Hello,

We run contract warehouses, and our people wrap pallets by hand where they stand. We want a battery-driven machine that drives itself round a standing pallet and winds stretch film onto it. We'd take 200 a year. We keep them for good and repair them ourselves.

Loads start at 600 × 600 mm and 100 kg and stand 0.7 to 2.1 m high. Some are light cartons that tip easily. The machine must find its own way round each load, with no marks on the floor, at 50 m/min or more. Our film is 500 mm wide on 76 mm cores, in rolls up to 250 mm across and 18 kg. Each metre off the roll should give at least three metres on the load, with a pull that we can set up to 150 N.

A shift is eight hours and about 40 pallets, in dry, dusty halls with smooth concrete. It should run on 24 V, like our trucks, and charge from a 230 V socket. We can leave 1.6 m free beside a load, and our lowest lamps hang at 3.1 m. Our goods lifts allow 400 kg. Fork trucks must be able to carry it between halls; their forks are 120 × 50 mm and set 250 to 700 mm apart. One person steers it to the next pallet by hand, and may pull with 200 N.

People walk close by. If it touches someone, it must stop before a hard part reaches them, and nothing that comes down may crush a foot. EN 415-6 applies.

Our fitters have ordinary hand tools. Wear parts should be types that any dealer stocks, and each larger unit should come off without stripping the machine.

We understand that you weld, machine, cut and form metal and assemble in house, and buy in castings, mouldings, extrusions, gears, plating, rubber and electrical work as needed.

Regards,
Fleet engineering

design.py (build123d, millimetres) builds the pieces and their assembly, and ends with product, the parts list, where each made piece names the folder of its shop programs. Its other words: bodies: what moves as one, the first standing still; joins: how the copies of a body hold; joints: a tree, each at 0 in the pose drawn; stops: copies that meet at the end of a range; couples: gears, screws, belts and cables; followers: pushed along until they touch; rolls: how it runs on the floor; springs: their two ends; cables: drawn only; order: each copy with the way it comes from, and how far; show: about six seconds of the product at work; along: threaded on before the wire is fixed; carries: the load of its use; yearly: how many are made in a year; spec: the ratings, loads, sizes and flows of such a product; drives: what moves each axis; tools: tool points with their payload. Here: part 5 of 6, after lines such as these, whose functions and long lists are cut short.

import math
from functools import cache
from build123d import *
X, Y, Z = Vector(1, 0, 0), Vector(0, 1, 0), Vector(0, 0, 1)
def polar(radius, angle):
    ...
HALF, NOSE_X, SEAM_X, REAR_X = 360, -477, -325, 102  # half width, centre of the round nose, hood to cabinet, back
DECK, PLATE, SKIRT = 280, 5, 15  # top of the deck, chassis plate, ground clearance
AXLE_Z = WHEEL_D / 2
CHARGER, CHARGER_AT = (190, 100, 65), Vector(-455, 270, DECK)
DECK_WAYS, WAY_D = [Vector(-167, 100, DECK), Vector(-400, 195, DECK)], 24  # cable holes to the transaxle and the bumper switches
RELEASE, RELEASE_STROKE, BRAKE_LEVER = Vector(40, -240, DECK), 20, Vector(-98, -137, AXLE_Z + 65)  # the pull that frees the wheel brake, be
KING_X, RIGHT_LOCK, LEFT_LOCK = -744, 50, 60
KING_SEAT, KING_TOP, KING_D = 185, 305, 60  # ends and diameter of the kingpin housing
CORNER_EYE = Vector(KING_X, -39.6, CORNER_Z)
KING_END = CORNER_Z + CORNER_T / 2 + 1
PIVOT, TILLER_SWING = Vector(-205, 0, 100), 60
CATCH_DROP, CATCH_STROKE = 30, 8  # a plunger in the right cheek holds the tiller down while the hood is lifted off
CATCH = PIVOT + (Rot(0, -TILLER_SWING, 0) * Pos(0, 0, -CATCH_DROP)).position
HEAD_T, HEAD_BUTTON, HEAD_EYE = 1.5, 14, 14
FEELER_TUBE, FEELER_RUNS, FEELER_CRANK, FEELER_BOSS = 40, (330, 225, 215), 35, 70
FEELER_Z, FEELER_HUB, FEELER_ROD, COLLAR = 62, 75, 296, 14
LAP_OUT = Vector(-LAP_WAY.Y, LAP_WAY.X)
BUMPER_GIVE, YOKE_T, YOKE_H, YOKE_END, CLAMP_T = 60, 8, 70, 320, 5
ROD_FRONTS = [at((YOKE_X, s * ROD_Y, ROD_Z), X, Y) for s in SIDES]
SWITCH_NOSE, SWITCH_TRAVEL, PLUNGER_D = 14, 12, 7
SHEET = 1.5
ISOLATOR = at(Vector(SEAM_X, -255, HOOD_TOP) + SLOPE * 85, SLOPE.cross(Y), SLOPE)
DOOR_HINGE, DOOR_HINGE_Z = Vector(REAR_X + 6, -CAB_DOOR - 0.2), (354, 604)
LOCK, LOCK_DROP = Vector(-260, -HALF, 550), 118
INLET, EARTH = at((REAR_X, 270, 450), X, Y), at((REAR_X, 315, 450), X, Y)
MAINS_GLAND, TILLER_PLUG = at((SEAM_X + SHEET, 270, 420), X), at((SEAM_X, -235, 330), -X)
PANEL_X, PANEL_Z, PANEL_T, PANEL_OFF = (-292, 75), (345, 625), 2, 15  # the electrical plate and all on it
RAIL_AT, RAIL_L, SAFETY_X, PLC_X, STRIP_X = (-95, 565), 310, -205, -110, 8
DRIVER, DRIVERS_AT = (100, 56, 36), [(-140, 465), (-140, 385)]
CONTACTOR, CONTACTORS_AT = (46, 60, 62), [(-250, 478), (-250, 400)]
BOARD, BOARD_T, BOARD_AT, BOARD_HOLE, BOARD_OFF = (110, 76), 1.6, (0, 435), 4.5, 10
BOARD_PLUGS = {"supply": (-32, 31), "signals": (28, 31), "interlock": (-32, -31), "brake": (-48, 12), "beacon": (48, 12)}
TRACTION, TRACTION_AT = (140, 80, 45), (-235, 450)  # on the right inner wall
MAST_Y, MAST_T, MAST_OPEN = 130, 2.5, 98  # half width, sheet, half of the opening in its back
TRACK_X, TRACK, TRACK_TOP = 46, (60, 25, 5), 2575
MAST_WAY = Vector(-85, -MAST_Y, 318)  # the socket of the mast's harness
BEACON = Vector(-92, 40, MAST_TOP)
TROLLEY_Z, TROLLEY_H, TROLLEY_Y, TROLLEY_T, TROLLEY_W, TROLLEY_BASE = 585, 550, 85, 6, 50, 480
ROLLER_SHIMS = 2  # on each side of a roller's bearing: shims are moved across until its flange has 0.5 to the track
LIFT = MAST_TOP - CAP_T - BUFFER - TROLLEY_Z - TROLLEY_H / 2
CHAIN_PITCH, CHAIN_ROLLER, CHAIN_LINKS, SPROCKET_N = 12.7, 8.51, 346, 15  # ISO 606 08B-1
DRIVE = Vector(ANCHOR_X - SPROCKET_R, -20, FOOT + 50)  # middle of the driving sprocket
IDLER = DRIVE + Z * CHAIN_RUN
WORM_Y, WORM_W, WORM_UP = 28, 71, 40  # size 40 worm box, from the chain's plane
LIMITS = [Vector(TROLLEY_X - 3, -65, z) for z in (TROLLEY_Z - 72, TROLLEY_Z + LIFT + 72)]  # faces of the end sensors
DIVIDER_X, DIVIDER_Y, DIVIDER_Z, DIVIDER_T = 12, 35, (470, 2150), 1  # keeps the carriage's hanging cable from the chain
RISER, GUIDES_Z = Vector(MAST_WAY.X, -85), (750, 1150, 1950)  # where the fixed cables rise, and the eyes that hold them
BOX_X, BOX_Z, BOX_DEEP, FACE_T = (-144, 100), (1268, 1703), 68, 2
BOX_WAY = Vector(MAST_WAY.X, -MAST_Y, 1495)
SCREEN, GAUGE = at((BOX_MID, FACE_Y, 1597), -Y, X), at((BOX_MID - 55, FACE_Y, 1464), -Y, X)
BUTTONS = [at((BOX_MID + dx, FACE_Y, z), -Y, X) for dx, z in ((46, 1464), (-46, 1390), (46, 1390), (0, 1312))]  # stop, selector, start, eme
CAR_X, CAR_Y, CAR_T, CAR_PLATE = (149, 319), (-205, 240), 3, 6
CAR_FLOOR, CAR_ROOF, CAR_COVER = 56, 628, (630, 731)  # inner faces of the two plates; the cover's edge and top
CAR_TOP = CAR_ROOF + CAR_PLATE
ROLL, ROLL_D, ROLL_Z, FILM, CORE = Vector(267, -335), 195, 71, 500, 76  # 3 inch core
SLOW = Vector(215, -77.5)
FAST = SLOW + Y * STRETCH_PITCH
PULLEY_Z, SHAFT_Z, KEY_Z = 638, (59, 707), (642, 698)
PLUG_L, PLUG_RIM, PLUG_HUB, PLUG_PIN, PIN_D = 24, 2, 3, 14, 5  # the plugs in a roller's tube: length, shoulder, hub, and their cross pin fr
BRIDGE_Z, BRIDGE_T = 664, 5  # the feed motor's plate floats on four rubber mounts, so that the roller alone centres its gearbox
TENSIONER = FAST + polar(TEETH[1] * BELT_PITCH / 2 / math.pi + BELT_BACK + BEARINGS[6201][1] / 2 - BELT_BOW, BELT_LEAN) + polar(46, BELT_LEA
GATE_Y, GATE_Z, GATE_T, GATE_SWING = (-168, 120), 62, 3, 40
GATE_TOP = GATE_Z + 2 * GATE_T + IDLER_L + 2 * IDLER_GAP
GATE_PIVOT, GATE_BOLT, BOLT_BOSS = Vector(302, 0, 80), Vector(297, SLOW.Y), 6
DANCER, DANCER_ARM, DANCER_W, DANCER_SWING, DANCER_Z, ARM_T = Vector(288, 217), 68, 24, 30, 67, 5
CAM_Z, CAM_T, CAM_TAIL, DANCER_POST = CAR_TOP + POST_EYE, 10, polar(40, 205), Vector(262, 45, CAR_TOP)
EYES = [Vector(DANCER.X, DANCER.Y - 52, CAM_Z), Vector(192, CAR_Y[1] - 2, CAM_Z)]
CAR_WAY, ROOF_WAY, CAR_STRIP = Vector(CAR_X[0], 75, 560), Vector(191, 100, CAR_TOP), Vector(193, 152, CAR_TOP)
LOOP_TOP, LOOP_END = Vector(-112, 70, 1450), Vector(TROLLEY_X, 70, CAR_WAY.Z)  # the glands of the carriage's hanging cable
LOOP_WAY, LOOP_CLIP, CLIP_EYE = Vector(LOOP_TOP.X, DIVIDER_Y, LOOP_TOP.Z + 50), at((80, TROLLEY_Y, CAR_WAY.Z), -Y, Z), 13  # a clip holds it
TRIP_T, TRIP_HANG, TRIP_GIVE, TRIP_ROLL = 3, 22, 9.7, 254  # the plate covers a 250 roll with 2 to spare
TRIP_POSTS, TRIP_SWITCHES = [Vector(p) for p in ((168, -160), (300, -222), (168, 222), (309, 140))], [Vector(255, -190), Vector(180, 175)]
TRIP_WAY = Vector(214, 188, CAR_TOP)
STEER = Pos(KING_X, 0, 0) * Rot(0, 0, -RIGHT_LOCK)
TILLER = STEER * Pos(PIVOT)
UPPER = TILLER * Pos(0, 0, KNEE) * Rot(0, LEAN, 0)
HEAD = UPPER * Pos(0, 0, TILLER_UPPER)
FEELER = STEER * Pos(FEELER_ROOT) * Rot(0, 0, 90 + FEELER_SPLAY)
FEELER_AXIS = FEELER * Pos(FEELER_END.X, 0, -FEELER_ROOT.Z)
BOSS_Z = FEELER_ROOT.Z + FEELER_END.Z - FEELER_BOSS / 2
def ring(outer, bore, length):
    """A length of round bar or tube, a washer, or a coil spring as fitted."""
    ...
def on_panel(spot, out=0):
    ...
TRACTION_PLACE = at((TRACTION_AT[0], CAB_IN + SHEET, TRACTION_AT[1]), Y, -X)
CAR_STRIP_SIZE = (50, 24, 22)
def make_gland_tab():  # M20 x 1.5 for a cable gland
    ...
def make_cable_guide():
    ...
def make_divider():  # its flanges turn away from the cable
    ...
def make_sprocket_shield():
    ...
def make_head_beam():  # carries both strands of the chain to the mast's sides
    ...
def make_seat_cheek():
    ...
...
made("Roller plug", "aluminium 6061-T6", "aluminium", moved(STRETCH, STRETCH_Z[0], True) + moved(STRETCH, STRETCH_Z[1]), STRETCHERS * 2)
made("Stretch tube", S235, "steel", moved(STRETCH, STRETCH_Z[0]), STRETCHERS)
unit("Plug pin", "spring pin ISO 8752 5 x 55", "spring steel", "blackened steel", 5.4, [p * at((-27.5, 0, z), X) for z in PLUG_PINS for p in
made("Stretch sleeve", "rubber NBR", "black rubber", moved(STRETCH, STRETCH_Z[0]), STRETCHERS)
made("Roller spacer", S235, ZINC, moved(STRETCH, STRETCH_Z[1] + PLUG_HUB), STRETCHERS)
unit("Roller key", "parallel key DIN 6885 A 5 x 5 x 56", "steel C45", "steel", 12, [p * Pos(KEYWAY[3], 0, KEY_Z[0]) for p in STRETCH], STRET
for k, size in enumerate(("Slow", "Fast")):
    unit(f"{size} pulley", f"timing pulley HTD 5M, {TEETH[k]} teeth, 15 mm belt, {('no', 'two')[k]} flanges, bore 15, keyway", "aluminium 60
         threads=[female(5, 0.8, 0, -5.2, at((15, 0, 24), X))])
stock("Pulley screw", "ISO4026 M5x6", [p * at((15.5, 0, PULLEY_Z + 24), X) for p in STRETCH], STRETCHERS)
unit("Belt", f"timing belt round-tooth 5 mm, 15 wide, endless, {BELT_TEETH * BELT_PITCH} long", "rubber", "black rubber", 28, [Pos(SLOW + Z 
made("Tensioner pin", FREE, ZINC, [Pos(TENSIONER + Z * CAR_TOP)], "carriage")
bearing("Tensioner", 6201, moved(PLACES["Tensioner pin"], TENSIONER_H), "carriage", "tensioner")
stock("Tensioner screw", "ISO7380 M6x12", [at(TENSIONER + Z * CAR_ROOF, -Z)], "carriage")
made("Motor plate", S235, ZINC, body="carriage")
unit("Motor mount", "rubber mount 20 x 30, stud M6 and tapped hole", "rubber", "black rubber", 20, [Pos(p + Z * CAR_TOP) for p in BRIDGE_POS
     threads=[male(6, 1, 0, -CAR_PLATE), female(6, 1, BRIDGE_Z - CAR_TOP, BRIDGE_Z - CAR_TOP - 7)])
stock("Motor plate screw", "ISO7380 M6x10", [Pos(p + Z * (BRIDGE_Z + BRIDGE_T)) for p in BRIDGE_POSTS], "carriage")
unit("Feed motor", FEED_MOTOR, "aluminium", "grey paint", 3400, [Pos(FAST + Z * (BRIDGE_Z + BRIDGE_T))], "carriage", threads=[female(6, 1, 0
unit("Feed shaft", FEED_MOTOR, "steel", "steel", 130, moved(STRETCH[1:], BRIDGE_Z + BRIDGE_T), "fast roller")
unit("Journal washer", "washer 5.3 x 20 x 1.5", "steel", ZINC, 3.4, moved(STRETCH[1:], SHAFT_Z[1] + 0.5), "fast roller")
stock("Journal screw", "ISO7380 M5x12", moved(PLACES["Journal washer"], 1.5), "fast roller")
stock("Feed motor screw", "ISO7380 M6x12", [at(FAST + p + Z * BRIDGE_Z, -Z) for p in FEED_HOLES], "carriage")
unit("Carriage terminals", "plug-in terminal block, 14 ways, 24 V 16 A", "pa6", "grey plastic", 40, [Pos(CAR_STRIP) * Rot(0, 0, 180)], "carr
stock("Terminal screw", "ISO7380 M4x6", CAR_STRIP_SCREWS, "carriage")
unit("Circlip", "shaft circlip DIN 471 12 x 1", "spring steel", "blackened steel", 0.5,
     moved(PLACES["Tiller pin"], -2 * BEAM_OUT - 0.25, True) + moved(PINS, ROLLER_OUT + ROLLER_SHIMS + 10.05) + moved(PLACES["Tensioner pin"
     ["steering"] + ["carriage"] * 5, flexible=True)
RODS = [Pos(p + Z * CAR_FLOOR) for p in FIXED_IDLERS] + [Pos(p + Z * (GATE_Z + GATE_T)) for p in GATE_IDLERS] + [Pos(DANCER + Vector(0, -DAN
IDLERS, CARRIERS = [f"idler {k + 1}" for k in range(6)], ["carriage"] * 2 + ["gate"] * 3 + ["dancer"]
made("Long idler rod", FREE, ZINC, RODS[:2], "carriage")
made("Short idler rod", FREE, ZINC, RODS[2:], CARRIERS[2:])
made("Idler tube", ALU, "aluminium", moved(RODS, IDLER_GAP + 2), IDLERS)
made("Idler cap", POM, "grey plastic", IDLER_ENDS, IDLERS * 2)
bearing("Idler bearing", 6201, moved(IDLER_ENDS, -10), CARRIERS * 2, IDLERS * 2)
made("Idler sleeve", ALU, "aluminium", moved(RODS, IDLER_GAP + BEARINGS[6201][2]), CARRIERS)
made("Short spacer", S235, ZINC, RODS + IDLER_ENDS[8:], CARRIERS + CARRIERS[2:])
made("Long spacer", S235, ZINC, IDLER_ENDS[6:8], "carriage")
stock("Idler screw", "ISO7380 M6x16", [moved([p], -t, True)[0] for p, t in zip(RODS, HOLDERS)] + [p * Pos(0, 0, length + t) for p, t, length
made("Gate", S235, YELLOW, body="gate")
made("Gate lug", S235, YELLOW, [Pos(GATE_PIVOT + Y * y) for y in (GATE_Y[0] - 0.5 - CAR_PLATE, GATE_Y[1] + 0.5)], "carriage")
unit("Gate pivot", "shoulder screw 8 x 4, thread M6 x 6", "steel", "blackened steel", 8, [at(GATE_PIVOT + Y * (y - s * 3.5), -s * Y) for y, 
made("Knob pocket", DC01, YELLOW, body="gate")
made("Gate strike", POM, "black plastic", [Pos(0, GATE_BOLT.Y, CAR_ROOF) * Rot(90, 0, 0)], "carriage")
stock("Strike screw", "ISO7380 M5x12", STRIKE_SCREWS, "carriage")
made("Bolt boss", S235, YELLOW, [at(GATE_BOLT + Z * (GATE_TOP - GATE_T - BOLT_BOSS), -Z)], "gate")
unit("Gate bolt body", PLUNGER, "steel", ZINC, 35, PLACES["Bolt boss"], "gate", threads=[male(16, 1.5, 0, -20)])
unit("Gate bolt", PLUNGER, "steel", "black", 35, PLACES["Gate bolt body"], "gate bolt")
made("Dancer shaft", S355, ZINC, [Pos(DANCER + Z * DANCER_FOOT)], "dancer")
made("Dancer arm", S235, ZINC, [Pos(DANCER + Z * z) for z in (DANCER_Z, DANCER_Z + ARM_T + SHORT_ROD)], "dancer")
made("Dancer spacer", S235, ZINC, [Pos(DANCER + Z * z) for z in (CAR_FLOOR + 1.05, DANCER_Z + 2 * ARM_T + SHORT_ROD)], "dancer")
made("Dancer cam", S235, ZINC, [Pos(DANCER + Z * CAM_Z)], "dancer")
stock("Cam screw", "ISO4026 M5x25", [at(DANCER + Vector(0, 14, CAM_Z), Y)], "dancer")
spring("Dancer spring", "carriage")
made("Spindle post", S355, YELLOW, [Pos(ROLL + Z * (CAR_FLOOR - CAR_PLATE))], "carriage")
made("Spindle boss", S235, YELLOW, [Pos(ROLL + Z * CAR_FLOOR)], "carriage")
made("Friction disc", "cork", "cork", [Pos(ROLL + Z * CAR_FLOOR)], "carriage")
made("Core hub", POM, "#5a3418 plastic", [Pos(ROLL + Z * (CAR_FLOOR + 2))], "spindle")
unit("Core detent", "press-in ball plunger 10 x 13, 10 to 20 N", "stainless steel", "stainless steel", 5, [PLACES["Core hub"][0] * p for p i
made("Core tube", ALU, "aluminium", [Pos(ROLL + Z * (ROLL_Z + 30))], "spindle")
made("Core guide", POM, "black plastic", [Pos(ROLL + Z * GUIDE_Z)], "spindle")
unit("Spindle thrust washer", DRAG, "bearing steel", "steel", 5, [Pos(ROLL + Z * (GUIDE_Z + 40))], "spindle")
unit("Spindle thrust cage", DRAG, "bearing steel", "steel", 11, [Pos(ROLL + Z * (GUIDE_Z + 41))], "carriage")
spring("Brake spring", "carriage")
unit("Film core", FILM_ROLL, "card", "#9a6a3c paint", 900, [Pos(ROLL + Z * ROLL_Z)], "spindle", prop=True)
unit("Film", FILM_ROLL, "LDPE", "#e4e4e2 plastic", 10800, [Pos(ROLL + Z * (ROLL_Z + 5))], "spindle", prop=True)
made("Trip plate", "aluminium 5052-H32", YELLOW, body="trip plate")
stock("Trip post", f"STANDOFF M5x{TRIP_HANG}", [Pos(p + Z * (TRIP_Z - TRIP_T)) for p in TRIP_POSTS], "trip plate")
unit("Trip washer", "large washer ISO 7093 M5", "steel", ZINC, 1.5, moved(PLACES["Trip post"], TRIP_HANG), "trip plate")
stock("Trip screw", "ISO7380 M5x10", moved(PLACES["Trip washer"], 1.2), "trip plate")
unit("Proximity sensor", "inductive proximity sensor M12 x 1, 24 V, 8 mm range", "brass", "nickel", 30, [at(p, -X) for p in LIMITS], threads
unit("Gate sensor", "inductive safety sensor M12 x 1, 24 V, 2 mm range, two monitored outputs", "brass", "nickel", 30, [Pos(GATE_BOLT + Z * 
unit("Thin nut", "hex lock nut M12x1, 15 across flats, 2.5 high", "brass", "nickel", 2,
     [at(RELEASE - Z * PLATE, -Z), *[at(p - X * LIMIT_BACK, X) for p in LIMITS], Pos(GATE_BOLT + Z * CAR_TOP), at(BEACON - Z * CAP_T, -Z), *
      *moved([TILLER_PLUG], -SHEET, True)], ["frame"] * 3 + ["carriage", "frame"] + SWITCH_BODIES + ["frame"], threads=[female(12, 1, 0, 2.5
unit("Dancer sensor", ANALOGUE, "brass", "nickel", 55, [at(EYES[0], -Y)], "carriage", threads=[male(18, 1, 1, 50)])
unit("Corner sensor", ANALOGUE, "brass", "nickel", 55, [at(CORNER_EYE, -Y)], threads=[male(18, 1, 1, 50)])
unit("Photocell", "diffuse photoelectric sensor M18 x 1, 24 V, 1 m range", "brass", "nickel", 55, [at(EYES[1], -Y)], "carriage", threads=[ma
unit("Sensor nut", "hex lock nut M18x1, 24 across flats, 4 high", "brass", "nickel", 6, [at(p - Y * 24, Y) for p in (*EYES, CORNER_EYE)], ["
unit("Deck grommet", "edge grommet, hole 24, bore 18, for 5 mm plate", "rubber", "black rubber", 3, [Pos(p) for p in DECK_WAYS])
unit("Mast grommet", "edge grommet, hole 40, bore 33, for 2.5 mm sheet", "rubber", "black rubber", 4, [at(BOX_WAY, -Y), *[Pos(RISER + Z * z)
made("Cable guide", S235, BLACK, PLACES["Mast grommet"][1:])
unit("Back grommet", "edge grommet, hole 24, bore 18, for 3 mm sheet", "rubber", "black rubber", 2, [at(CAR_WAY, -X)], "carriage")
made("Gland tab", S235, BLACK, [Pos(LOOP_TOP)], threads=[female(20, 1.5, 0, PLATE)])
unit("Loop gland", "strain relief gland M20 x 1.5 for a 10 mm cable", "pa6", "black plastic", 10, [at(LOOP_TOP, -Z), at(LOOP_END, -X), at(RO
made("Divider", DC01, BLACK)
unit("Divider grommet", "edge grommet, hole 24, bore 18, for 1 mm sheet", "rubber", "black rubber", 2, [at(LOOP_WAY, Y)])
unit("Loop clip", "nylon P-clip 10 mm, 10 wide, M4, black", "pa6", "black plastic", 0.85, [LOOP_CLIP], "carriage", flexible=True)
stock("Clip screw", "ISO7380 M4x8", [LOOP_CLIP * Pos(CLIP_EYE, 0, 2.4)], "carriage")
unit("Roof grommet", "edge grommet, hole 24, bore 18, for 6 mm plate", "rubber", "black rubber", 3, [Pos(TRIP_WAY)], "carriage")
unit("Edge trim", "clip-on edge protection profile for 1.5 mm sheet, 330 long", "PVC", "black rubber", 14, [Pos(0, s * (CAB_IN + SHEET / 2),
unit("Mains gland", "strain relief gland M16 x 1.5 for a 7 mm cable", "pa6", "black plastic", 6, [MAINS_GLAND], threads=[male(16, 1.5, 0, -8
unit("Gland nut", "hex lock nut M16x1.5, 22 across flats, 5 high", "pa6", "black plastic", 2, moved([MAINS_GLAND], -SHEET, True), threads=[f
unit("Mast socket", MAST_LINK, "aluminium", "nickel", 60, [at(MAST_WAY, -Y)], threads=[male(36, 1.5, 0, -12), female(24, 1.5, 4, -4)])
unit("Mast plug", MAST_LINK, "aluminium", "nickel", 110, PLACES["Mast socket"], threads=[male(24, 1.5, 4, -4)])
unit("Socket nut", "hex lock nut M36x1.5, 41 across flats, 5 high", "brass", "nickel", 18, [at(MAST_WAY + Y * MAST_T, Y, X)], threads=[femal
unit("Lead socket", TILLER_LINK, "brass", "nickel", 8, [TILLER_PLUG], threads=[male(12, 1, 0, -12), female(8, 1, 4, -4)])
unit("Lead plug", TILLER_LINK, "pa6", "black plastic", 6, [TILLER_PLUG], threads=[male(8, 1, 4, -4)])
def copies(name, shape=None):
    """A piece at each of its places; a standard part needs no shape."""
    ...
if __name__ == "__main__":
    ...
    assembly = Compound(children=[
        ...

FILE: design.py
        *copies("Lift shaft", make_lift_shaft()),  # Lift shaft
        *copies("Lift motor screw"),  # Lift motor screw
        *copies("Sprocket key", parallel_key(6, 6, 22)),  # Sprocket key
        *copies("Drive sprocket", make_drive_sprocket()),  # Drive sprocket
        *copies("Sprocket screw"),  # Sprocket screw
        *copies("Idler sprocket", make_idler_sprocket()),  # Idler sprocket
        *copies("Sprocket bearing inner ring", race(6002, False)),  # Sprocket bearing inner ring
        *copies("Sprocket bearing outer ring", race(6002, True)),  # Sprocket bearing outer ring
        *copies("Sprocket spacer", make_sprocket_spacer()),  # Sprocket spacer
        *copies("Idler shaft", make_idler_shaft()),  # Idler shaft
        *copies("Idler clip", circlip(14.3, 19.6)),  # Idler clip
        *copies("Seat cheek", make_seat_cheek()),  # Seat cheek
        *copies("Seat bridge", make_seat_bridge()),  # Seat bridge
        *copies("Head beam", make_head_beam()),  # Head beam
        *copies("Tension washer"),  # Tension washer
        *copies("Tension screw"),  # Tension screw
        *copies("Tension nut"),  # Tension nut
        *copies("Sprocket shield", make_sprocket_shield()),  # Sprocket shield
        *copies("Shield screw"),  # Shield screw
        *copies("Lift chain", make_lift_chain()),  # Lift chain
        *copies("Chain attachment", make_chain_attachment()),  # Chain attachment
        *copies("Anchor block", make_anchor_block()),  # Anchor block
        *copies("Link screw"),  # Link screw
        *copies("Anchor screw"),  # Anchor screw
        *copies("Left cheek", make_left_cheek()),  # Left cheek
        *copies("Right cheek", make_right_cheek()),  # Right cheek
        *copies("Trolley web", make_trolley_web()),  # Trolley web
        *copies("Roller pin", make_roller_pin()),  # Roller pin
        *copies("Trolley roller", make_trolley_roller()),  # Trolley roller
        *copies("Roller bearing inner ring", race(6201, False)),  # Roller bearing inner ring
        *copies("Roller bearing outer ring", race(6201, True)),  # Roller bearing outer ring
        *copies("Roller shims", ring(18, 12.05, ROLLER_SHIMS)),  # Roller shims
        *copies("Control box", make_control_box()),  # Control box
        *copies("Box screw"),  # Box screw
        *copies("Face plate", make_face_plate()),  # Face plate
        *copies("Face screw"),  # Face screw
        *copies("Face nut"),  # Face nut
        *copies("Touchscreen", make_touchscreen()),  # Touchscreen
        *copies("Screen glass", glass(172, 98, 5)),  # Screen glass
        *copies("Screen clamp", make_screen_clamp()),  # Screen clamp
        *copies("Battery gauge", make_battery_gauge()),  # Battery gauge
        *copies("Gauge glass", glass(42, 20, 2)),  # Gauge glass
        *copies("Stop bezel", make_button_bezel()),  # Stop bezel
        *copies("Stop button", make_button_cap()),  # Stop button
        *copies("Selector bezel", make_button_bezel()),  # Selector bezel
        *copies("Selector button", make_selector_knob()),  # Selector button
        *copies("Start bezel", make_button_bezel()),  # Start bezel
        *copies("Start button", make_button_cap()),  # Start button
        *copies("Emergency bezel", make_button_bezel()),  # Emergency bezel
        *copies("Emergency button", make_mushroom()),  # Emergency button
        *copies("Contact block", contact_block(FACE_T)),  # Contact block
        *copies("Emergency contacts", contact_block(FACE_T)),  # Emergency contacts
        *copies("Legend plate", make_legend_plate()),  # Legend plate
        *copies("Carriage back", make_carriage_back()),  # Carriage back
        *copies("Carriage floor", make_carriage_floor()),  # Carriage floor
        *copies("Carriage roof", make_carriage_roof()),  # Carriage roof
        *copies("Carriage column", make_carriage_column()),  # Carriage column
        *copies("Column cap", make_column_cap()),  # Column cap
        *copies("Carriage cover", make_carriage_cover()),  # Carriage cover
        *copies("Eye tab", make_eye_tab()),  # Eye tab
        *copies("Carriage bolt"),  # Carriage bolt
        *copies("Carriage nut"),  # Carriage nut
        *copies("Roof nut"),  # Roof nut
        *copies("Roof screw"),  # Roof screw
        *copies("Carriage cover screw"),  # Carriage cover screw
        *copies("Bearing seat", make_bearing_seat()),  # Bearing seat
        *copies("Seat screw"),  # Seat screw
        *copies("Stretch bearing inner ring", race(6202, False)),  # Stretch bearing inner ring
        *copies("Stretch bearing outer ring", race(6202, True)),  # Stretch bearing outer ring
        *copies("Stretch shaft", make_stretch_shaft()),  # Stretch shaft
        *copies("Roller plug", make_roller_plug()),  # Roller plug
        *copies("Stretch tube", make_stretch_tube()),  # Stretch tube
        *copies("Plug pin", ring(PIN_D + 0.04, 3, 55)),  # Plug pin
        *copies("Stretch sleeve", make_stretch_sleeve()),  # Stretch sleeve
        *copies("Roller spacer", make_roller_spacer()),  # Roller spacer
        *copies("Roller key", parallel_key(5, 5, KEY_Z[1] - KEY_Z[0])),  # Roller key
        *copies("Slow pulley", pulley(0)),  # Slow pulley
        *copies("Fast pulley", pulley(1)),  # Fast pulley
        *copies("Pulley screw"),  # Pulley screw
        *copies("Belt", make_belt()),  # Belt
        *copies("Tensioner pin", make_tensioner_pin()),  # Tensioner pin
        *copies("Tensioner inner ring", race(6201, False)),  # Tensioner inner ring
        *copies("Tensioner outer ring", race(6201, True)),  # Tensioner outer ring
        *copies("Tensioner screw"),  # Tensioner screw
        *copies("Motor plate", make_motor_plate()),  # Motor plate
        *copies("Motor mount", make_motor_mount()),  # Motor mount
        *copies("Motor plate screw"),  # Motor plate screw
        *copies("Feed motor", make_feed_motor()),  # Feed motor
        *copies("Feed shaft", make_feed_shaft()),  # Feed shaft
        *copies("Journal washer", ring(20, 5.3, 1.5)),  # Journal washer
        *copies("Journal screw"),  # Journal screw
        *copies("Feed motor screw"),  # Feed motor screw
        *copies("Carriage terminals", module(*CAR_STRIP_SIZE)),  # Carriage terminals
        *copies("Terminal screw"),  # Terminal screw
        *copies("Circlip", circlip(11.5, 16)),  # Circlip
        *copies("Long idler rod", make_long_idler_rod()),  # Long idler rod
        *copies("Short idler rod", make_short_idler_rod()),  # Short idler rod
        *copies("Idler tube", make_idler_tube()),  # Idler tube
        *copies("Idler cap", make_idler_cap()),  # Idler cap
        *copies("Idler bearing inner ring", race(6201, False)),  # Idler bearing inner ring
        *copies("Idler bearing outer ring", race(6201, True)),  # Idler bearing outer ring
        *copies("Idler sleeve", make_idler_sleeve()),  # Idler sleeve
        *copies("Short spacer", make_short_spacer()),  # Short spacer
        *copies("Long spacer", make_long_spacer()),  # Long spacer
        *copies("Idler screw"),  # Idler screw
        *copies("Gate", make_gate()),  # Gate
        *copies("Gate lug", make_gate_lug()),  # Gate lug
        *copies("Gate pivot", make_gate_pivot()),  # Gate pivot
        *copies("Knob pocket", make_knob_pocket()),  # Knob pocket
        *copies("Gate strike", make_gate_strike()),  # Gate strike
        *copies("Strike screw"),  # Strike screw
        *copies("Bolt boss", make_bolt_boss()),  # Bolt boss
        *copies("Gate bolt body", plunger_body(20)),  # Gate bolt body
        *copies("Gate bolt", plunger_pin(28)),  # Gate bolt
        *copies("Dancer shaft", make_dancer_shaft()),  # Dancer shaft
        *copies("Dancer arm", make_dancer_arm()),  # Dancer arm
        *copies("Dancer spacer", make_dancer_spacer()),  # Dancer spacer
        *copies("Dancer cam", make_dancer_cam()),  # Dancer cam
        *copies("Cam screw"),  # Cam screw
        *copies("Dancer spring", make_dancer_spring()),  # Dancer spring
        *copies("Spindle post", make_spindle_post()),  # Spindle post
        *copies("Spindle boss", make_spindle_boss()),  # Spindle boss
        *copies("Friction disc", make_friction_disc()),  # Friction disc
        *copies("Core hub", make_core_hub()),  # Core hub
        *copies("Core detent", make_core_detent()),  # Core detent
        *copies("Core tube", make_core_tube()),  # Core tube
        *copies("Core guide", make_core_guide()),  # Core guide
        *copies("Spindle thrust washer", ring(35, 20.3, 1)),  # Spindle thrust washer
        *copies("Spindle thrust cage", ring(35, 20.1, 3)),  # Spindle thrust cage
        *copies("Brake spring", make_brake_spring()),  # Brake spring
        *copies("Film core", ring(CORE + 14, CORE, FILM + 10)),  # Film core
        *copies("Film", ring(ROLL_D, CORE + 14, FILM)),  # Film
        *copies("Trip plate", make_trip_plate()),  # Trip plate
        *copies("Trip post"),  # Trip post
        *copies("Trip washer", ring(15, 5.3, 1.2)),  # Trip washer
        *copies("Trip screw"),  # Trip screw
        *copies("Proximity sensor", barrel_sensor(12)),  # Proximity sensor
        *copies("Gate sensor", barrel_sensor(12)),  # Gate sensor
        *copies("Thin nut", lock_nut(12, 15, 2.5)),  # Thin nut
        *copies("Dancer sensor", barrel_sensor(18)),  # Dancer sensor
        *copies("Corner sensor", barrel_sensor(18)),  # Corner sensor
        *copies("Photocell", barrel_sensor(18)),  # Photocell
        *copies("Sensor nut", lock_nut(18, 24, 4)),  # Sensor nut
        *copies("Deck grommet", grommet(WAY_D, 18, PLATE)),  # Deck grommet
        *copies("Mast grommet", grommet(40, 33, MAST_T)),  # Mast grommet
        *copies("Cable guide", make_cable_guide()),  # Cable guide
        *copies("Back grommet", grommet(WAY_D, 18, CAR_T)),  # Back grommet
        *copies("Gland tab", make_gland_tab()),  # Gland tab
        *copies("Loop gland", make_loop_gland()),  # Loop gland
        *copies("Divider", make_divider()),  # Divider
        *copies("Divider grommet", grommet(WAY_D, 18, DIVIDER_T)),  # Divider grommet
        *copies("Loop clip", make_loop_clip()),  # Loop clip
        *copies("Clip screw"),  # Clip screw
        *copies("Roof grommet", grommet(WAY_D, 18, CAR_PLATE)),  # Roof grommet
        *copies("Edge trim", make_edge_trim()),  # Edge trim
        *copies("Mains gland", make_mains_gland()),  # Mains gland
        *copies("Gland nut", lock_nut(16, 22, 5)),  # Gland nut
        *copies("Mast socket", panel_socket(*MAST_PLUG_SIZE)),  # Mast socket
        *copies("Mast plug", cable_plug(*MAST_PLUG_SIZE)),  # Mast plug
        *copies("Socket nut", lock_nut(36, 41, 5)),  # Socket nut
        *copies("Lead socket", panel_socket(*TILLER_PLUG_SIZE)),  # Lead socket
        *copies("Lead plug", cable_plug(*TILLER_PLUG_SIZE)),  # Lead plug
    ])

# ================================================================ the product
def named(*specs):
    """Copies by name: "Pin" gives all, ("Pin", 1, 3) those numbered."""
    specs = [s if isinstance(s, tuple) else (s,) for s in specs]
    return [f"{name}-{k}" for name, *numbers in specs for k in numbers or range(1, len(PLACES[name]) + 1)]


def place_of(copy):
    name, k = copy.rsplit("-", 1)
    return PLACES[name][int(k) - 1]


def way(place, direction=Z):
    return spot(place, direction) - place.position


def xyz(vector):
    return [round(v, 4) + 0 for v in Vector(vector)]


def join(how, first, *others):
    """Joins one copy to each of the others."""
    return [[named(first)[0], other, how] for other in named(*others)]


def pairs(how, first, second):
    """Joins copies two by two; the shorter list is gone through again."""
    a, b = named(first), named(second)
    return [[a[k % len(a)], b[k % len(b)], how] for k in range(max(len(a), len(b)))]


JOINS = [
    *join("weld", "Deck", "Side plate", "Front wall", "Rear wall", "Axle hanger", "Front pocket", "Rear pocket", "Nose band", "Kingpin housing", ("Screw tab", 1, 2), "Battery stop", "Foot nut", "Corner tab"),
    *join("weld", "Front wall", "Side plate", ("Stop pin", 2, 3)), *join("weld", "Rear pocket", "Side plate", "Axle hanger", "Rod hanger", ("Spring post", 1)), *join("weld", "Rear wall", "Axle hanger"),
    *join("weld", "Nose floor", "Nose band", "Front pocket", "Kingpin housing", "Buffer lug", ("Stop pin", 1)), *pairs("glue", "Stop sleeve", ("Stop pin", 1)),
    *join("press", "Kingpin housing", "Kingpin bearing outer ring"), *pairs("glue", ("Battery pad", 1, 2, 3, 4), "Battery stop"), *pairs("glue", ("Battery pad", 5), ("Battery", 1)),
    *join("weld", "Beam top", "Kingpin", "Beam cheek", "Beam lug", ("Spring post", 2)), *join("weld", "Front axle", "Beam cheek"),
    *join("weld", ("Cross pin", 1), "Beam cheek"), *join("weld", ("Cross pin", 2), "Beam cheek"), *pairs("press", "Wheel bearing outer ring", "Front wheel"),
    *join("weld", "Tiller socket", "Tiller sleeve"), *join("weld", "Tiller post", "Tiller arm", "Spring eye", "Crush tube"), *join("press", "Tiller arm", "Head nut"),
    *join("weld", "Tiller arm", "Grip loop"),
    *join("press", "Tiller sleeve", ("Flanged bush", 1, 2)),
    *join("weld", "Feeler root", "Feeler flange", "Feeler crank"), *join("weld", "Feeler tip", "Feeler crank", "Feeler boss"),
    *join("weld", "Guard", "Guard lid", "Yoke"), *join("weld", "Guard lid", "Yoke"),
    *join("weld", "Hood skirt", "Hood top"), *join("snap", "Hood skirt", "Hood grip"),
    *join("weld", "Left housing", "Left wall", ("Keeper", 1), "Hinge pin"), *join("weld", "Right housing", "Right wall", ("Keeper", 2, 3, 4, 5)), *join("weld", "Door", "Hinge cup"),
    *join("press", "Left wall", ("Tray nut", 1, 2), "Plate standoff"), *join("press", "Right wall", ("Tray nut", 3, 4), "Controller nut"), *join("press", "Electrical plate", "Board standoff", "Module nut"),
    *join("press", "Right housing", "Earth stud"), *join("press", "Mast", "Mast nut"), *join("press", "Mast cap", "Cap nut"), *join("press", "Control box", "Face nut"), *join("press", "Carriage back", "Roof nut"),
    *join("snap", "Right housing", "Charging inlet"), *join("clamp", "DIN rail", "Safety controller", "PLC", "Terminal row"),
    *join("clamp", "Left wall", ("Edge trim", 1)), *join("clamp", "Right wall", ("Edge trim", 2)), *pairs("snap", "Hinge clip", "Hinge pin"),
    *join("weld", "Mast", "Mast foot", "Sensor tab", "Gland tab", "Cable guide", "Divider", "Head beam"), *join("weld", "Mast foot", ("Screw tab", 3, 4)), *join("weld", "Seat bridge", "Seat cheek"),
    *join("press", "Idler sprocket", "Sprocket bearing outer ring"),
    *join("weld", "Trolley web", "Left cheek", "Right cheek"), *join("weld", "Left cheek", ("Roller pin", 1, 2)), *join("weld", "Right cheek", ("Roller pin", 3, 4)),
    *pairs("press", "Trolley roller", "Roller bearing outer ring"),
    *join("snap", "Face plate", "Battery gauge"), *join("clamp", "Touchscreen", "Screen clamp"),
    *join("weld", "Carriage floor", "Carriage back", "Carriage column", "Spindle post", "Spindle boss", ("Stop pin", 4, 5), "Gate lug"), *join("weld", "Carriage column", "Column cap"),
    *join("weld", "Spindle boss", "Spindle post"), *pairs("weld", "Gate lug", ("Stop pin", 7, 8)),
    *join("weld", "Carriage roof", ("Stop pin", 6), ("Spring post", 3), ("Screw tab", 5, 6, 7), "Eye tab"),
    *join("press", "Carriage floor", ("Flanged bush", 3)), *join("press", "Carriage roof", ("Flanged bush", 4)), *join("press", "Trip plate", "Trip post"),
    *pairs("press", "Stretch shaft", "Stretch bearing inner ring"), *pairs("press", "Stretch shaft", "Plug pin"), *pairs("press", "Stretch tube", "Roller plug"), *pairs("press", "Roller plug", "Plug pin"),
    *pairs("overmould", "Stretch sleeve", "Stretch tube"),
    *pairs("press", "Idler tube", "Idler cap"), *pairs("press", "Idler cap", "Idler bearing outer ring"),
    *pairs("snap", ("Circlip", 1), "Tiller pin"), *pairs("glue", ("Wheel screw", 1, 2), "Half shaft"),
    *pairs("glue", "Journal screw", ("Stretch shaft", 2)), *pairs("glue", "Sprocket screw", "Drive sprocket"), *pairs("glue", ("Pulley screw", 1), "Slow pulley"), *pairs("glue", ("Pulley screw", 2), "Fast pulley"), *pairs("glue", "Cam screw", "Dancer cam"),
    *join("glue", "Battery gauge", "Gauge glass"), *join("glue", "Touchscreen", "Screen glass"), *join("weld", "Gate", "Bolt boss", "Knob pocket"), *join("weld", "Dancer shaft", "Dancer arm"),
    *join("glue", "Carriage floor", "Friction disc"), *join("press", "Core tube", "Core hub", "Core guide"), *join("press", "Core hub", "Core detent"), *join("rests", "Film core", "Core hub"),
]


def hinge(name, on, point, axis, span=None, **more):
    return {"name": name, "type": "hinge", "on": on, "moves": name, "at": xyz(point), "axis": xyz(axis), **({"range": list(span)} if span else {}), **more}


def slide(name, on, point, axis, span, **more):
    return {**hinge(name, on, point, axis, span, **more), "type": "slide"}


def stop(joint, value, a, b):
    return {"joint": joint, "at": value, "between": [a, b]}


STEER_SWING, FEELER_RISE = RIGHT_LOCK + LEFT_LOCK, (round(BOSS_Z + FEELER_BOSS - FEELER_Z - FEELER_ROD, 2), round(BOSS_Z - FEELER_Z - FEELER_HUB - COLLAR, 2))
DOOR_SWING = round(90 + X.get_angle(ROLL - DOOR_HINGE) + math.degrees(math.acos((ROLL_D / 2 + HALF + DOOR_HINGE.Y) / (ROLL - DOOR_HINGE).length)), 1)

JOINTS = [
    *[hinge(name, "frame", p.position, -Y) for name, p in zip(REAR_WHEELS, REAR)],
    hinge("steering", "frame", (KING_X, 0, KING_SEAT), Z, (0, STEER_SWING)),
    *[hinge(name, "steering", p.position, way(STEER, -Y)) for name, p in zip(FRONT_WHEELS, FRONT)],
    hinge("tiller", "steering", TILLER.position, way(STEER, -Y), (0, TILLER_SWING)),
    slide("feeler spindle", "steering", BOSS.position, Z, FEELER_RISE, holds_by=["Feeler clamp screw-1", "Feeler spindle-1"]),
    hinge("feeler wheel", "feeler spindle", spot(FEELER_AXIS, Z * FEELER_Z), Z),
    slide("tiller catch", "steering", spot(STEER, CATCH), way(STEER, -Y), (0, CATCH_STROKE), after={"tiller": TILLER_SWING}, holds_by=["Catch pin-1", "Catch body-1"]),
    slide("bumper", "frame", ROD_FRONTS[0].position, X, (0, BUMPER_GIVE)),
    slide("trip plate", "carriage", TRIP_POSTS[0] + Z * CAR_FLOOR, Z, (0, TRIP_GIVE), holds_by="load"),
    *[slide(name, on, p.position, -way(p), (0, SWITCH_TRAVEL)) for name, on, p in zip(PLUNGERS, SWITCH_BODIES, SWITCHES)],
    slide("brake release", "frame", RELEASE, Z, (0, RELEASE_STROKE), holds_by=["Release handle-1", "Release body-1"]),
    hinge("door", "frame", DOOR_HINGE + Z * DOOR_HINGE_Z[0], Z, (0, DOOR_SWING), after={"door handle": 90}, holds_by=["Lock tongue-1", "Keeper-1"]),
    hinge("door handle", "door", LOCK, -Y, (0, 90), holds_by=["Lock handle-1", "Lock body-1"]),
    hinge("isolator", "frame", ISOLATOR.position, way(ISOLATOR), (0, 90), holds_by=["Isolator knob-1", "Isolator plate-1"]),
    hinge("selector", "frame", BUTTONS[1].position, Y, (0, 90), holds_by=["Selector button-1", "Selector bezel-1"]),
    {**slide("lift", "frame", (TRACK_X, 0, TROLLEY_Z), Z, (0, LIFT)), "moves": "carriage"},
    hinge("lift sprocket", "frame", DRIVE, -Y),
    hinge("top sprocket", "frame", IDLER, -Y),
    *[hinge(name, "carriage", p.position, Y) for name, p in zip(ROLLERS, PINS)],
    *[hinge(name, "carriage", p + Z * CAR_FLOOR, Z) for name, p in zip(STRETCHERS, (SLOW, FAST))],
    hinge("tensioner", "carriage", TENSIONER + Z * PULLEY_Z, Z),
    hinge("gate", "carriage", GATE_PIVOT, Y, (0, GATE_SWING), after={"gate bolt": 8}, holds_by=["Gate bolt-1", "Gate strike-1"]),
    slide("gate bolt", "gate", GATE_BOLT + Z * GATE_TOP, -Z, (0, 8), holds_by=["Gate bolt-1", "Gate bolt body-1"]),
    hinge("dancer", "carriage", DANCER + Z * CAR_FLOOR, -Z, (0, DANCER_SWING)),
    *[hinge(name, on, p.position, Z) for name, on, p in zip(IDLERS, CARRIERS, RODS)],
    hinge("spindle", "carriage", ROLL + Z * CAR_FLOOR, Z),
]
STOPS = [
    stop("steering", 0, "Beam lug-1", "Lock buffer-1"), stop("steering", STEER_SWING, "Beam lug-1", "Stop sleeve-1"),
    stop("tiller", 0, "Tiller post-1", "Beam top-1"), stop("tiller", TILLER_SWING, "Tiller socket-1", "Cross pin-1"),
    stop("feeler spindle", FEELER_RISE[0], "Wheel washer-4", "Feeler boss-1"), stop("feeler spindle", FEELER_RISE[1], "Shaft collar-1", "Feeler boss-1"),
    stop("bumper", 0, "Trip cone-1", "Rod hanger-1"), stop("bumper", BUMPER_GIVE, "Yoke-1", "Stop pin-2"),
    stop("trip plate", 0, "Trip washer-1", "Carriage floor-1"), stop("trip plate", TRIP_GIVE, "Trip plate-1", "Seat screw-1"),
    stop("door", 0, "Door-1", "Door buffer-1"), stop("door", DOOR_SWING, "Door-1", "Film-1"),  # with the carriage raised, or no roll on it, the door opens further
    stop("lift", 0, "Left cheek-1", "Buffer-1"), stop("lift", LIFT, "Left cheek-1", "Top buffer-1"),
    stop("gate", 0, "Gate-1", "Stop pin-6"), stop("gate", GATE_SWING, "Gate-1", "Stop pin-7"),
    stop("dancer", 0, "Dancer arm-1", "Stop pin-4"), stop("dancer", DANCER_SWING, "Dancer arm-1", "Stop pin-5"),
]
COUPLES = [
    {"follows": "lift sprocket", "drive": "lift", "between": ["Drive sprocket-1", "Chain attachment-1"], "belt": "Lift chain-1", "ratio": -360 / (SPROCKET_N * CHAIN_PITCH)},
    {"follows": "top sprocket", "drive": "lift sprocket", "between": ["Idler sprocket-1", "Drive sprocket-1"], "belt": "Lift chain-1"},
    {"follows": "slow roller", "drive": "fast roller", "between": ["Slow pulley-1", "Fast pulley-1"], "belt": "Belt-1"},
    *[{"follows": name, "drive": "lift", "between": [roller, track], "friction": True} for name, roller, track in zip(ROLLERS, named("Trolley roller"), named(("Track", 1, 1, 2, 2)))],
]
SPRINGS = [{"copy": f"{name}-1", "from": [a, xyz(COILS[name][2][0])], "to": [b, xyz(COILS[name][2][1])]} for name, a, b in (
    ("Steering spring", "steering", "frame"), ("Tiller spring", "tiller", "steering"), ("Dancer spring", "dancer", "carriage"), ("Brake spring", "carriage", "carriage"))]
SPRINGS += [{"copy": copy, "from": ["bumper", xyz(a)], "to": ["frame", xyz(b)]} for copy, (a, b) in zip(named("Bumper spring"), BUMPER_SPRINGS)]


# ---------------------------------------------------------------- cables
def run(d, *corners_, body="frame"):
    """Stations along a way through corners, each rounded to three and a half diameters."""
    points = [Vector(c) for c in corners_]
    ways = [(b - a).normalized() for a, b in zip(points, points[1:])]
    stations = [(points[0], ways[0])]
    for k in range(1, len(ways)):
        room = min((points[k] - points[j]).length * (0.98 if j in (0, len(ways)) else 0.49) for j in (k - 1, k + 1))
        reach = min(3.5 * d * math.tan(math.radians(ways[k - 1].get_angle(ways[k])) / 2), room)
        stations += [(points[k] - ways[k - 1] * reach, ways[k - 1]), (points[k] + ways[k] * reach, ways[k])]
    return [[body, xyz(p), xyz(w)] for p, w in stations + [(points[-1], ways[-1])]]


def cable(d, colour, *corners_, body="frame"):
    return {"d": d, "finish": f"{colour} plastic", "through": run(d, *corners_, body=body)}


def terminal(place, size, u):
    return spot(place, (u, -3 * size[1] / 8, 0.6 * size[2]))


def lane(start, y, end):
    """From a terminal out to the plane y, across in it, and on to the end."""
    (x0, y0, z0), (x1, y1, z1) = start, end
    return [(x0, y0, z0), (x0, y, z0), (x1, y, z1), (x1, y1, z1)]


def plc(u, row=-1):
    return spot(on_panel((PLC_X, RAIL_AT[1])), (u, 38 * row, 42))


def strip_way(u, row=-1):
    return spot(on_panel((STRIP_X, RAIL_AT[1])), (u, 18 * row, 27))


def board_way(plug):
    return spot(on_panel(BOARD_AT, BOARD_OFF - PANEL_T), (*BOARD_PLUGS[plug], BOARD_T))


def safety(u, row=-1):
    return spot(on_panel((SAFETY_X, RAIL_AT[1])), (u, 38 * row, 42))


def pole(seat, y):
    """A place on the face of the mast's connector (0: the middle), in the plane y."""
    offset = polar(11, 60 * seat) if seat else Vector()
    return Vector(MAST_WAY.X + offset.X, y, MAST_WAY.Z + offset.Y)


def riser(seat):
    """From the back of the mast's socket to where the cable turns upward."""
    start = pole(seat, 12 - MAST_Y)
    return [tuple(start), (start.X, RISER.Y - (start.Z - MAST_WAY.Z), start.Z)]


def to_box(seat):
    foot = riser(seat)
    return [*foot, (*foot[-1][:2], BOX_WAY.Z - (foot[-1][2] - MAST_WAY.Z))]


def block_way(k, dx=0):
    return spot(BUTTONS[k], (dx, 20, -45))


def switch_way(k, u, out=0):
    return spot(SWITCHES[k], (u, 0, -PLATE - 30 - out))


T_FIRST, T_SECOND = (lambda u: terminal(on_panel(CONTACTORS_AT[0]), CONTACTOR, u)), (lambda u: terminal(on_panel(CONTACTORS_AT[1]), CONTACTOR, u))
T_LIFT, T_FEED = (lambda u: terminal(on_panel(DRIVERS_AT[1]), DRIVER, u)), (lambda u: terminal(on_panel(DRIVERS_AT[0]), DRIVER, u))
T_TRACTION, T_CHARGER = (lambda u: terminal(TRACTION_PLACE, TRACTION, u)), (lambda u: terminal(Pos(CHARGER_AT), CHARGER, u))
T_ISOLATOR, T_FUSE = [spot(ISOLATOR, (0, v, -62)) for v in (-14, 14)], POSTS[0] + FUSE_STUD
CARRIAGE_FOOT, BEACON_FOOT, LIMIT_FEET = riser(0), riser(3), [riser(6), riser(2)]
SCREEN_RISE, PANEL_RISE, STOP_RISE = to_box(4), to_box(5), to_box(1)
SEAM_LANE, LIFT_Y, LIFT_Z = SEAM_X - 8, DRIVE.Y + WORM_Y + WORM_W / 2, DRIVE.Z + WORM_UP

# Rails: 24 V from two 100 Ah batteries through the 80 A fuse on the plus post, and the isolator. Behind the isolator, the terminal row's 5 A fuse feeds PLC, safety controller, screen and relay board (4 A).
# Behind two contactors in series, the traction controller (400 W, 50 A peak; it also releases the wheel brake), the lift driver (250 W, 20 A peak) and the feed driver (250 W, 20 A peak).
# The safety controller reads the emergency stop, the bumper switches, the trip plate's switches and the gate sensor, each on two channels. Any of them drops both contactors, which cuts all
# three drives and closes both brakes: the lift brake's relay is fed through their auxiliary contacts. It closes them again only on the start button, and only if both mirror contacts had closed.
# While the tiller's reverse button is held it passes over the bumper, and limits the traction controller to creeping backward; while the start button is held it passes over the trip plate,
# and limits the lift driver to raising. The emergency stop is never passed over. Without power, the pull in the cabinet frees the wheel brake.
# PLC inputs: lift encoder, two lift sensors, dancer and corner sensors (analogue), tiller buttons, panel buttons, the safety controller's state.
# PLC outputs: 0 to 10 V and direction to each driver, lift brake relay, beacon relay.
# 230 V reaches only the charger, which has its own fuse; the socket's earth goes to the charger and to a stud on the cabinet. The charger feeds the batteries through the 80 A fuse,
CABLES = [
    cable(8, "red", POSTS[1], POSTS[1] + Z * 35, POSTS[2] + Z * 35, POSTS[2]),
    cable(8, "red", T_FUSE, T_FUSE + Z * 37, (-315, -88, T_FUSE.Z + 37), (-330, -88, 370), (-272, -88, 310), (-272, T_ISOLATOR[0].Y, 310), (-272, T_ISOLATOR[0].Y, 470), T_ISOLATOR[0] - way(ISOLATOR) * 50, T_ISOLATOR[0]),
    cable(8, "red", T_FIRST(-14), (T_FIRST(-14).X, T_ISOLATOR[1].Y, T_FIRST(-14).Z), T_ISOLATOR[1] - way(ISOLATOR) * 50, T_ISOLATOR[1]),
    cable(8, "red", *lane(T_FIRST(14), -245, T_SECOND(-14))),
    cable(8, "red", *lane(T_SECOND(14), -290, (-255, 0, 296))[:3], *lane(T_TRACTION(20), 230, (-255, 0, 296))[2::-1]),
    cable(8, "black", *lane(T_TRACTION(45), 230, (-272, 92, 310)), (-330, 92, 370), (-322, 92, 540), POSTS[3] + Z * 37, POSTS[3]),
    cable(5, "black", *lane(strip_way(-32), -310, (-240, 0, 324))[:3], *lane(T_TRACTION(58), 260, (-240, 0, 324))[2::-1]),
    cable(5, "red", *lane(T_FIRST(-4), -232, strip_way(-32, 1))),
    *[cable(7, "grey", *lane(T_SECOND(6), y, driver(-40))) for y, driver in ((-240, T_FEED), (-258, T_LIFT))],
    *[cable(4, "black", *lane(strip_way(u), y, driver(-28))) for u, y, driver in ((-26, -228, T_FEED), (-20, -278, T_LIFT))],
    cable(10, "black", *lane(T_TRACTION(-55), 240, DECK_WAYS[0] + Vector(-3, 0, 40)), DECK_WAYS[0] + Vector(-3, 0, -55), (-110, 80, 225), (-100, 80, AXLE_Z + 62)),
    cable(5, "grey", *lane(T_TRACTION(-38), 215, DECK_WAYS[0] + Vector(5.5, 0, 25)), DECK_WAYS[0] + Vector(5.5, 0, -30), (-120, -112, 215), (-110, -112, AXLE_Z + 42)),
    cable(5, "black", RELEASE - Z * 30, (RELEASE.X, RELEASE.Y, BRAKE_LEVER.Z), (BRAKE_LEVER.X, RELEASE.Y, BRAKE_LEVER.Z), BRAKE_LEVER - Y * 3),  # Bowden cable
    # lift motor, its brake and its encoder
    cable(7, "black", *lane(T_LIFT(35), -235, (-225, -60, 310)), (-225, -60, LIFT_Z), (-225, LIFT_Y - 40, LIFT_Z)),
    cable(4, "grey", *lane(board_way("brake"), -226, (-180, -100, 330)), (-292, -40, LIFT_Z), (-292, LIFT_Y - 38, LIFT_Z)),
    cable(4, "grey", *lane(plc(-8), -252, (-198, -110, 332)), (-310, -50, LIFT_Z), (-310, LIFT_Y - 38, LIFT_Z)),
    # controls
    *[cable(4, "grey", *lane(plc(u, 1), y, driver(0))) for u, y, driver in ((-50, -250, T_FEED), (-35, -268, T_LIFT))],
    cable(5, "grey", *lane(plc(-20, 1), -330, (-210, 0, 296))[:3], *lane(T_TRACTION(-10), 250, (-210, 0, 296))[2::-1]),
    cable(5, "grey", *lane(plc(50, 1), -240, strip_way(-20, 1))),
    cable(5, "grey", *lane(strip_way(20), -215, board_way("supply"))),
    cable(5, "grey", *lane(plc(20, 1), -262, board_way("signals"))),
    cable(6, "black", *lane(T_FEED(40), -292, strip_way(8))),
    cable(4, "grey", *lane(T_SECOND(20), -302, board_way("interlock"))),
    cable(7, "grey", *lane(safety(20, 1), -284, strip_way(-6, 1))),  # its supply, the gate sensor, the trip plate, the start and reverse buttons
    cable(4, "grey", *lane(safety(10, 1), -236, plc(-5, 1))),
    *[cable(4, "grey", *lane(safety(u), y, contactor(20) + Z * 4)) for u, y, contactor in ((-20, -228, T_FIRST), (-12, -256, T_SECOND))],  # coils and mirror contacts
    cable(4, "grey", *lane(safety(4), -314, T_LIFT(14))),
    cable(4, "grey", *lane(safety(-4), -322, (-228, 0, 294))[:3], *lane(T_TRACTION(-24), 270, (-228, 0, 294))[2::-1]),
    # charger
    cable(7, "black", spot(INLET, Z * -18), (40, 270, 450), spot(MAINS_GLAND, Z * 90), (T_CHARGER(80).X, 270, MAINS_GLAND.position.Z), T_CHARGER(80) + Z * 45, T_CHARGER(80)),
    cable(3, "green", spot(INLET, (0, 6, -18)), spot(INLET, (0, 6, -45)), spot(EARTH, (-16, 0, -45)), spot(EARTH, (-16, 0, -14)), spot(EARTH, (-5, 0, -SHEET - 2))),
    cable(5, "red", T_CHARGER(20), T_CHARGER(20) + Z * 250, T_FUSE + Vector(-8, 0, 36), T_FUSE - X * 8),
    cable(5, "black", T_CHARGER(45), T_CHARGER(45) + Z * 215, POSTS[3] + Z * 31 - X * 7, POSTS[3] - X * 7),
    cable(4, "grey", T_CHARGER(62), T_CHARGER(62) + Z * 48, (SEAM_LANE, 200, 365), (SEAM_LANE, 120, 355), *lane(T_TRACTION(8), 205, (-268, 120, 296))[::-1]),
    # nose: bumper switches, corner sensor, tiller buttons
    cable(5, "grey", switch_way(0, 0), switch_way(0, 0, 30), (-200, -100, 150), (-200, 305, 150), switch_way(1, -10, 35), switch_way(1, -10)),
    cable(5, "grey", switch_way(1, 10), switch_way(1, 10, 35), (DECK_WAYS[1].X, 305, 150), DECK_WAYS[1] - Z * 80, DECK_WAYS[1] + Z * 30, (SEAM_LANE, 195, 310), (SEAM_LANE, 60, 310),
          *lane(safety(12), -290, (-195, -80, 300))[::-1]),
    cable(4, "grey", CORNER_EYE - Y * 55, CORNER_EYE - Y * 100, (-690, -205, 290), (SEAM_LANE, -205, 290), (SEAM_LANE, -112, 310), *lane(plc(-55), -245, (-282, -112, 292))[::-1]),
    {"d": 5, "finish": "grey plastic", "through": [
        *run(5, spot(HEAD, (0, HEAD_BUTTON, -23)), spot(HEAD, Z * -70), UPPER.position, spot(TILLER, (13, 0, 200)), spot(TILLER, (13, 0, 20)), body="tiller"),
        *run(5, spot(STEER, (-140, 0, 82)), spot(STEER, (-80, 0, 82)), spot(STEER, Z * 112), spot(STEER, Z * KING_END), body="steering"),
        *run(5, (KING_X, 0, KING_END + 16), (KING_X, 0, KING_END + 46), (-690, -235, 330), spot(TILLER_PLUG, Z * TILLER_PLUG_SIZE[2]))]},
    cable(5, "grey", spot(TILLER_PLUG, Z * -12), spot(TILLER_PLUG, Z * -35), (-285, -275, 420), *lane(plc(-42), -275, (0, 0, 0))[1::-1]),
    # from the cabinet to the mast's plug: carriage, emergency stop, upper lift sensor, beacon, screen, panel, lower lift sensor
    *[cable(d, colour, *lane(start, y, pole(seat, -MAST_Y - MAST_PLUG_SIZE[2]))) for seat, (d, colour, start, y) in enumerate((
        (10, "black", strip_way(32), -300), (5, "grey", safety(20), -270), (4, "grey", plc(12), -240), (5, "grey", board_way("beacon"), -250), (7, "grey", plc(55), -320), (7, "grey", plc(40), -285), (4, "grey", plc(25), -260)))],
    # mast
    *[cable(4, "grey", *foot, (*foot[-1][:2], p.Z), p - X * 55) for foot, p in zip(LIMIT_FEET, LIMITS)],
    cable(5, "grey", *BEACON_FOOT, (*BEACON_FOOT[-1][:2], 2380), (BEACON.X, BEACON.Y, 2480), BEACON + Z * 60),
    cable(7, "grey", *SCREEN_RISE, (SCREEN_RISE[-1][0], -180, SCREEN_RISE[-1][2] - 8), (SCREEN_RISE[-1][0], -180, SCREEN.position.Z - 68.5)),
    cable(7, "grey", *PANEL_RISE, (PANEL_RISE[-1][0], -160, PANEL_RISE[-1][2]), block_way(0) + Z * 26, block_way(0)),
    cable(5, "grey", *STOP_RISE, (STOP_RISE[-1][0], -150, STOP_RISE[-1][2]), block_way(3) + Z * 110, block_way(3)),
    cable(3, "blue", block_way(0) - Z * 40, block_way(2)),
    cable(3, "blue", block_way(2, -10), block_way(2, -10) + Z * 14, block_way(1, 10) + Z * 14, block_way(1, 10)),
    cable(3, "blue", block_way(1, -8), block_way(1, -8) + Z * 54, spot(GAUGE, (1, 0, -20))),
    # carriage: one cable of two power and twelve signal cores, which hangs in a loop inside the mast, behind the divider
    {"d": 10, "finish": "black plastic", "through": [
        *run(10, *CARRIAGE_FOOT, (*CARRIAGE_FOOT[-1][:2], 1300), (LOOP_TOP.X, -40, 1400), (LOOP_TOP.X, -40, LOOP_WAY.Z), (LOOP_TOP.X, LOOP_TOP.Y, LOOP_WAY.Z), LOOP_TOP - Z * 25),
        *run(10, LOOP_END - X * 62 - Z * 40, LOOP_END - X * 62, LOOP_END + X * 14, spot(LOOP_CLIP, (0, 0, 6.2)) - X * 14, spot(LOOP_CLIP, (0, 0, 6.2)) + X * 14, CAR_WAY + X * 15, ROOF_WAY - Z * 58, ROOF_WAY + Z * 50,
             (176, 161, CAR_TOP + 50), (176, 161, CAR_TOP + 13), body="carriage")]},
    cable(6, "black", (195, 161, CAR_TOP + 13), (195, 161, BRIDGE_Z + 32.5), (214, 161, BRIDGE_Z + 32.5), body="carriage"),
    cable(4, "grey", EYES[1] - Y * 55, (EYES[1].X, 158, CAM_Z), body="carriage"),
    cable(4, "grey", EYES[0] - Y * 55, (EYES[0].X, 94, CAM_Z), (EYES[0].X - 10, 94, CAR_TOP + 4), (218, 100, CAR_TOP + 4), (208, 118, CAM_Z), (208, 140, CAM_Z), body="carriage"),
    cable(4, "grey", GATE_BOLT + Z * (CAR_ROOF + 55), GATE_BOLT + Z * 700, (310, 86, 700), (310, 86, CAR_TOP + 4), (225, 86, CAR_TOP + 4), (215, 120, 642), (215, 140, 642), body="carriage"),
    cable(4, "grey", spot(SWITCHES[2], (-20, 0, -12)), (222, -196, CAR_FLOOR + 3), (156, -196, CAR_FLOOR + 3), (156, 130, CAR_FLOOR + 3), (156, 175, 80), spot(SWITCHES[3], (-20, 0, -20)), body="carriage"),
    cable(4, "grey", switch_way(3, -12), (168, 175, 590), TRIP_WAY - Z * 30, TRIP_WAY + Z * 40, (210, 161, CAR_TOP + 40), (210, 161, CAR_TOP + 13), body="carriage"),
]


# ---------------------------------------------------------------- order of assembly
def first(*specs):
    return [{"put": named(*specs)}]


def put(direction, travel, *specs, **more):
    """Each spec comes in a step of its own, from that direction; a list of specs comes as one."""
    return [{"put": [s] if s[0] == "@" else named(*s) if isinstance(s, list) else named(s), "from": xyz(Vector(direction).normalized()), "travel": travel, **more} for s in specs]


def fit(travel, *specs):
    """Copies come along their own axes, from behind if travel is negative; those that lie alike share a step."""
    steps = []
    for spec in specs:
        alike = {}
        for copies_ in zip(*[named(s) for s in (spec if isinstance(spec, list) else [spec])]):
            alike.setdefault(tuple(xyz(way(place_of(copies_[0])) * math.copysign(1, travel))), []).extend(copies_)
        steps += [{"put": names, "from": list(direction), "travel": abs(travel)} for direction, names in alike.items()]
    return steps


def guide(moves, *specs):
    """The way out of its place, move by move."""
    return [{"put": [s] if s[0] == "@" else named(*s) if isinstance(s, list) else named(s), "path": [xyz(m) for m in moves]} for s in specs]


def fit_within(clear, out, *specs):
    """Copies inside a hollow piece: they come in by the reverse of out, then along their own axes."""
    return [{"put": step["put"], "path": [xyz(Vector(step["from"]) * clear), xyz(out)]} for step in fit(clear, *specs)]


def group(name, *steps):
    return [{"group": name, "steps": [step for some in steps for step in some]}]


def rings(name, *numbers):
    return [(f"{name} inner ring", *numbers), (f"{name} outer ring", *numbers)]


def idler(k):
    """A roller on its rod, with bearings and spacers."""
    rod, upper = (("Long idler rod", k), ("Long spacer", k)) if k < 3 else (("Short idler rod", k - 2), ("Short spacer", k + 4))
    return group(f"idler {k}", first(("Idler tube", k)), fit(30, ("Idler cap", k, k + 6), rings("Idler bearing", k)), put(Z, 540, ("Idler sleeve", k), rings("Idler bearing", k + 6)), put(Z, 600, rod), put(-Z, 20, ("Short spacer", k)), put(Z, 50, upper))


AHEAD, RIGHT = way(STEER, -X), way(STEER, Y)
FEELER_WAY = way(FEELER, X)
ORDER = [
    *group("chassis", first("Deck"), put(-Z, 300, "Foot nut", "Front pocket", "Rear pocket", "Front wall", "Axle hanger", "Rear wall", "Nose band", "Nose floor"), put(-Y, 50, ("Side plate", 1)), put(Y, 50, ("Side plate", 2)),
           put(Z, 130, "Kingpin housing", ("Screw tab", 1, 2), "Battery stop", "Corner tab"), put(-Z, 250, ("Stop pin", 1), "Buffer lug", ("Spring post", 1), "Rod hanger"), put(-X, 400, ("Stop pin", 2, 3))),
    {"put": ["@chassis"]}, *put(Z, 40, "Deck grommet"), *put(-Z, 280, "Stop sleeve", rings("Kingpin bearing", 1)), *fit_within(12, -Z * 220, "Lock buffer"),
    # the bumper's guides
    *put(-Z, 130, ("Ball bush", 1, 2), ("Ball bush", 3, 4)), *fit_within(44, -Z * 130, "Bush screw"),
    *[step for k in (1, 2) for step in group(f"rod {k}", first(("Bumper rod", k)), put(X, 100, ("Trip cone", k), ("Cone screw", k))) + guide([X * 260, -Z * 130], f"@rod {k}")],
    *put(-Z, 130, ("Thin nut", 6, 7)), *[step for k in (1, 2) for step in guide([Y * 35, -Z * 130], [("Trip switch", k), ("Switch plunger", k)])], *guide([-X * 95, -Z * 130], "Bumper spring"),
    # rear axle
    *group("axle", first("Transaxle", "Half shaft"), put(X, 80, "Wheel key")), *put(-Z, 250, "@axle"), *fit(120, "Axle bolt", ["Rear wheel", "Rear tyre"], ("Wheel washer", 1, 2), ("Wheel screw", 1, 2)),
    # steering
    *[step for k in (1, 2) for step in group(f"front wheel {k}", first(("Front wheel", k), ("Front tyre", k)), fit(-30, rings("Wheel bearing", k)), fit(60, ("Wheel spacer", k + 2), rings("Wheel bearing", k + 2)))],
    *group("beam", first("Beam top"), put(Z, 180, "Kingpin", "Beam lug", ("Spring post", 2)), put(-Z, 130, "Beam cheek"), put(RIGHT, 260, "Front axle", "Cross pin")),
    *group("steering", [{"put": ["@beam"]}], fit(110, ("Wheel spacer", 1, 2)), put(-RIGHT, 80, "@front wheel 1"), put(RIGHT, 80, "@front wheel 2"), fit(30, ("End washer", 1, 2), ("End screw", 1, 2)),
           put(Z, 170, ["Steering thrust washer", "Steering thrust cage"])),
    *put(-Z, 350, "@steering"), *put(Z, 130, rings("Kingpin bearing", 2), "Kingpin washer", "Kingpin nut"), *guide([Y * 30, (STEER_SPRING[0] - STEER_SPRING[1]) * 1.6], "Steering spring"),
    *put(-Y, 80, "Corner sensor"), *guide([Y * 25, Z * 60], ("Sensor nut", 3)), *put(Z, 60, "Corner cam"), *fit(80, "Corner screw"),
    # bumper
    *group("bumper", first("Guard"), put(Z, 20, "Guard lid"), put(-Z, 120, "Yoke", "Bumper band"), put(-LAP_OUT, 20, "Band clamp"), fit(30, "Band screw", "Yoke screw")),
    *put(-Z, 150, "@bumper"), *guide([-X * 30, -Z * 130], "Rod screw"),
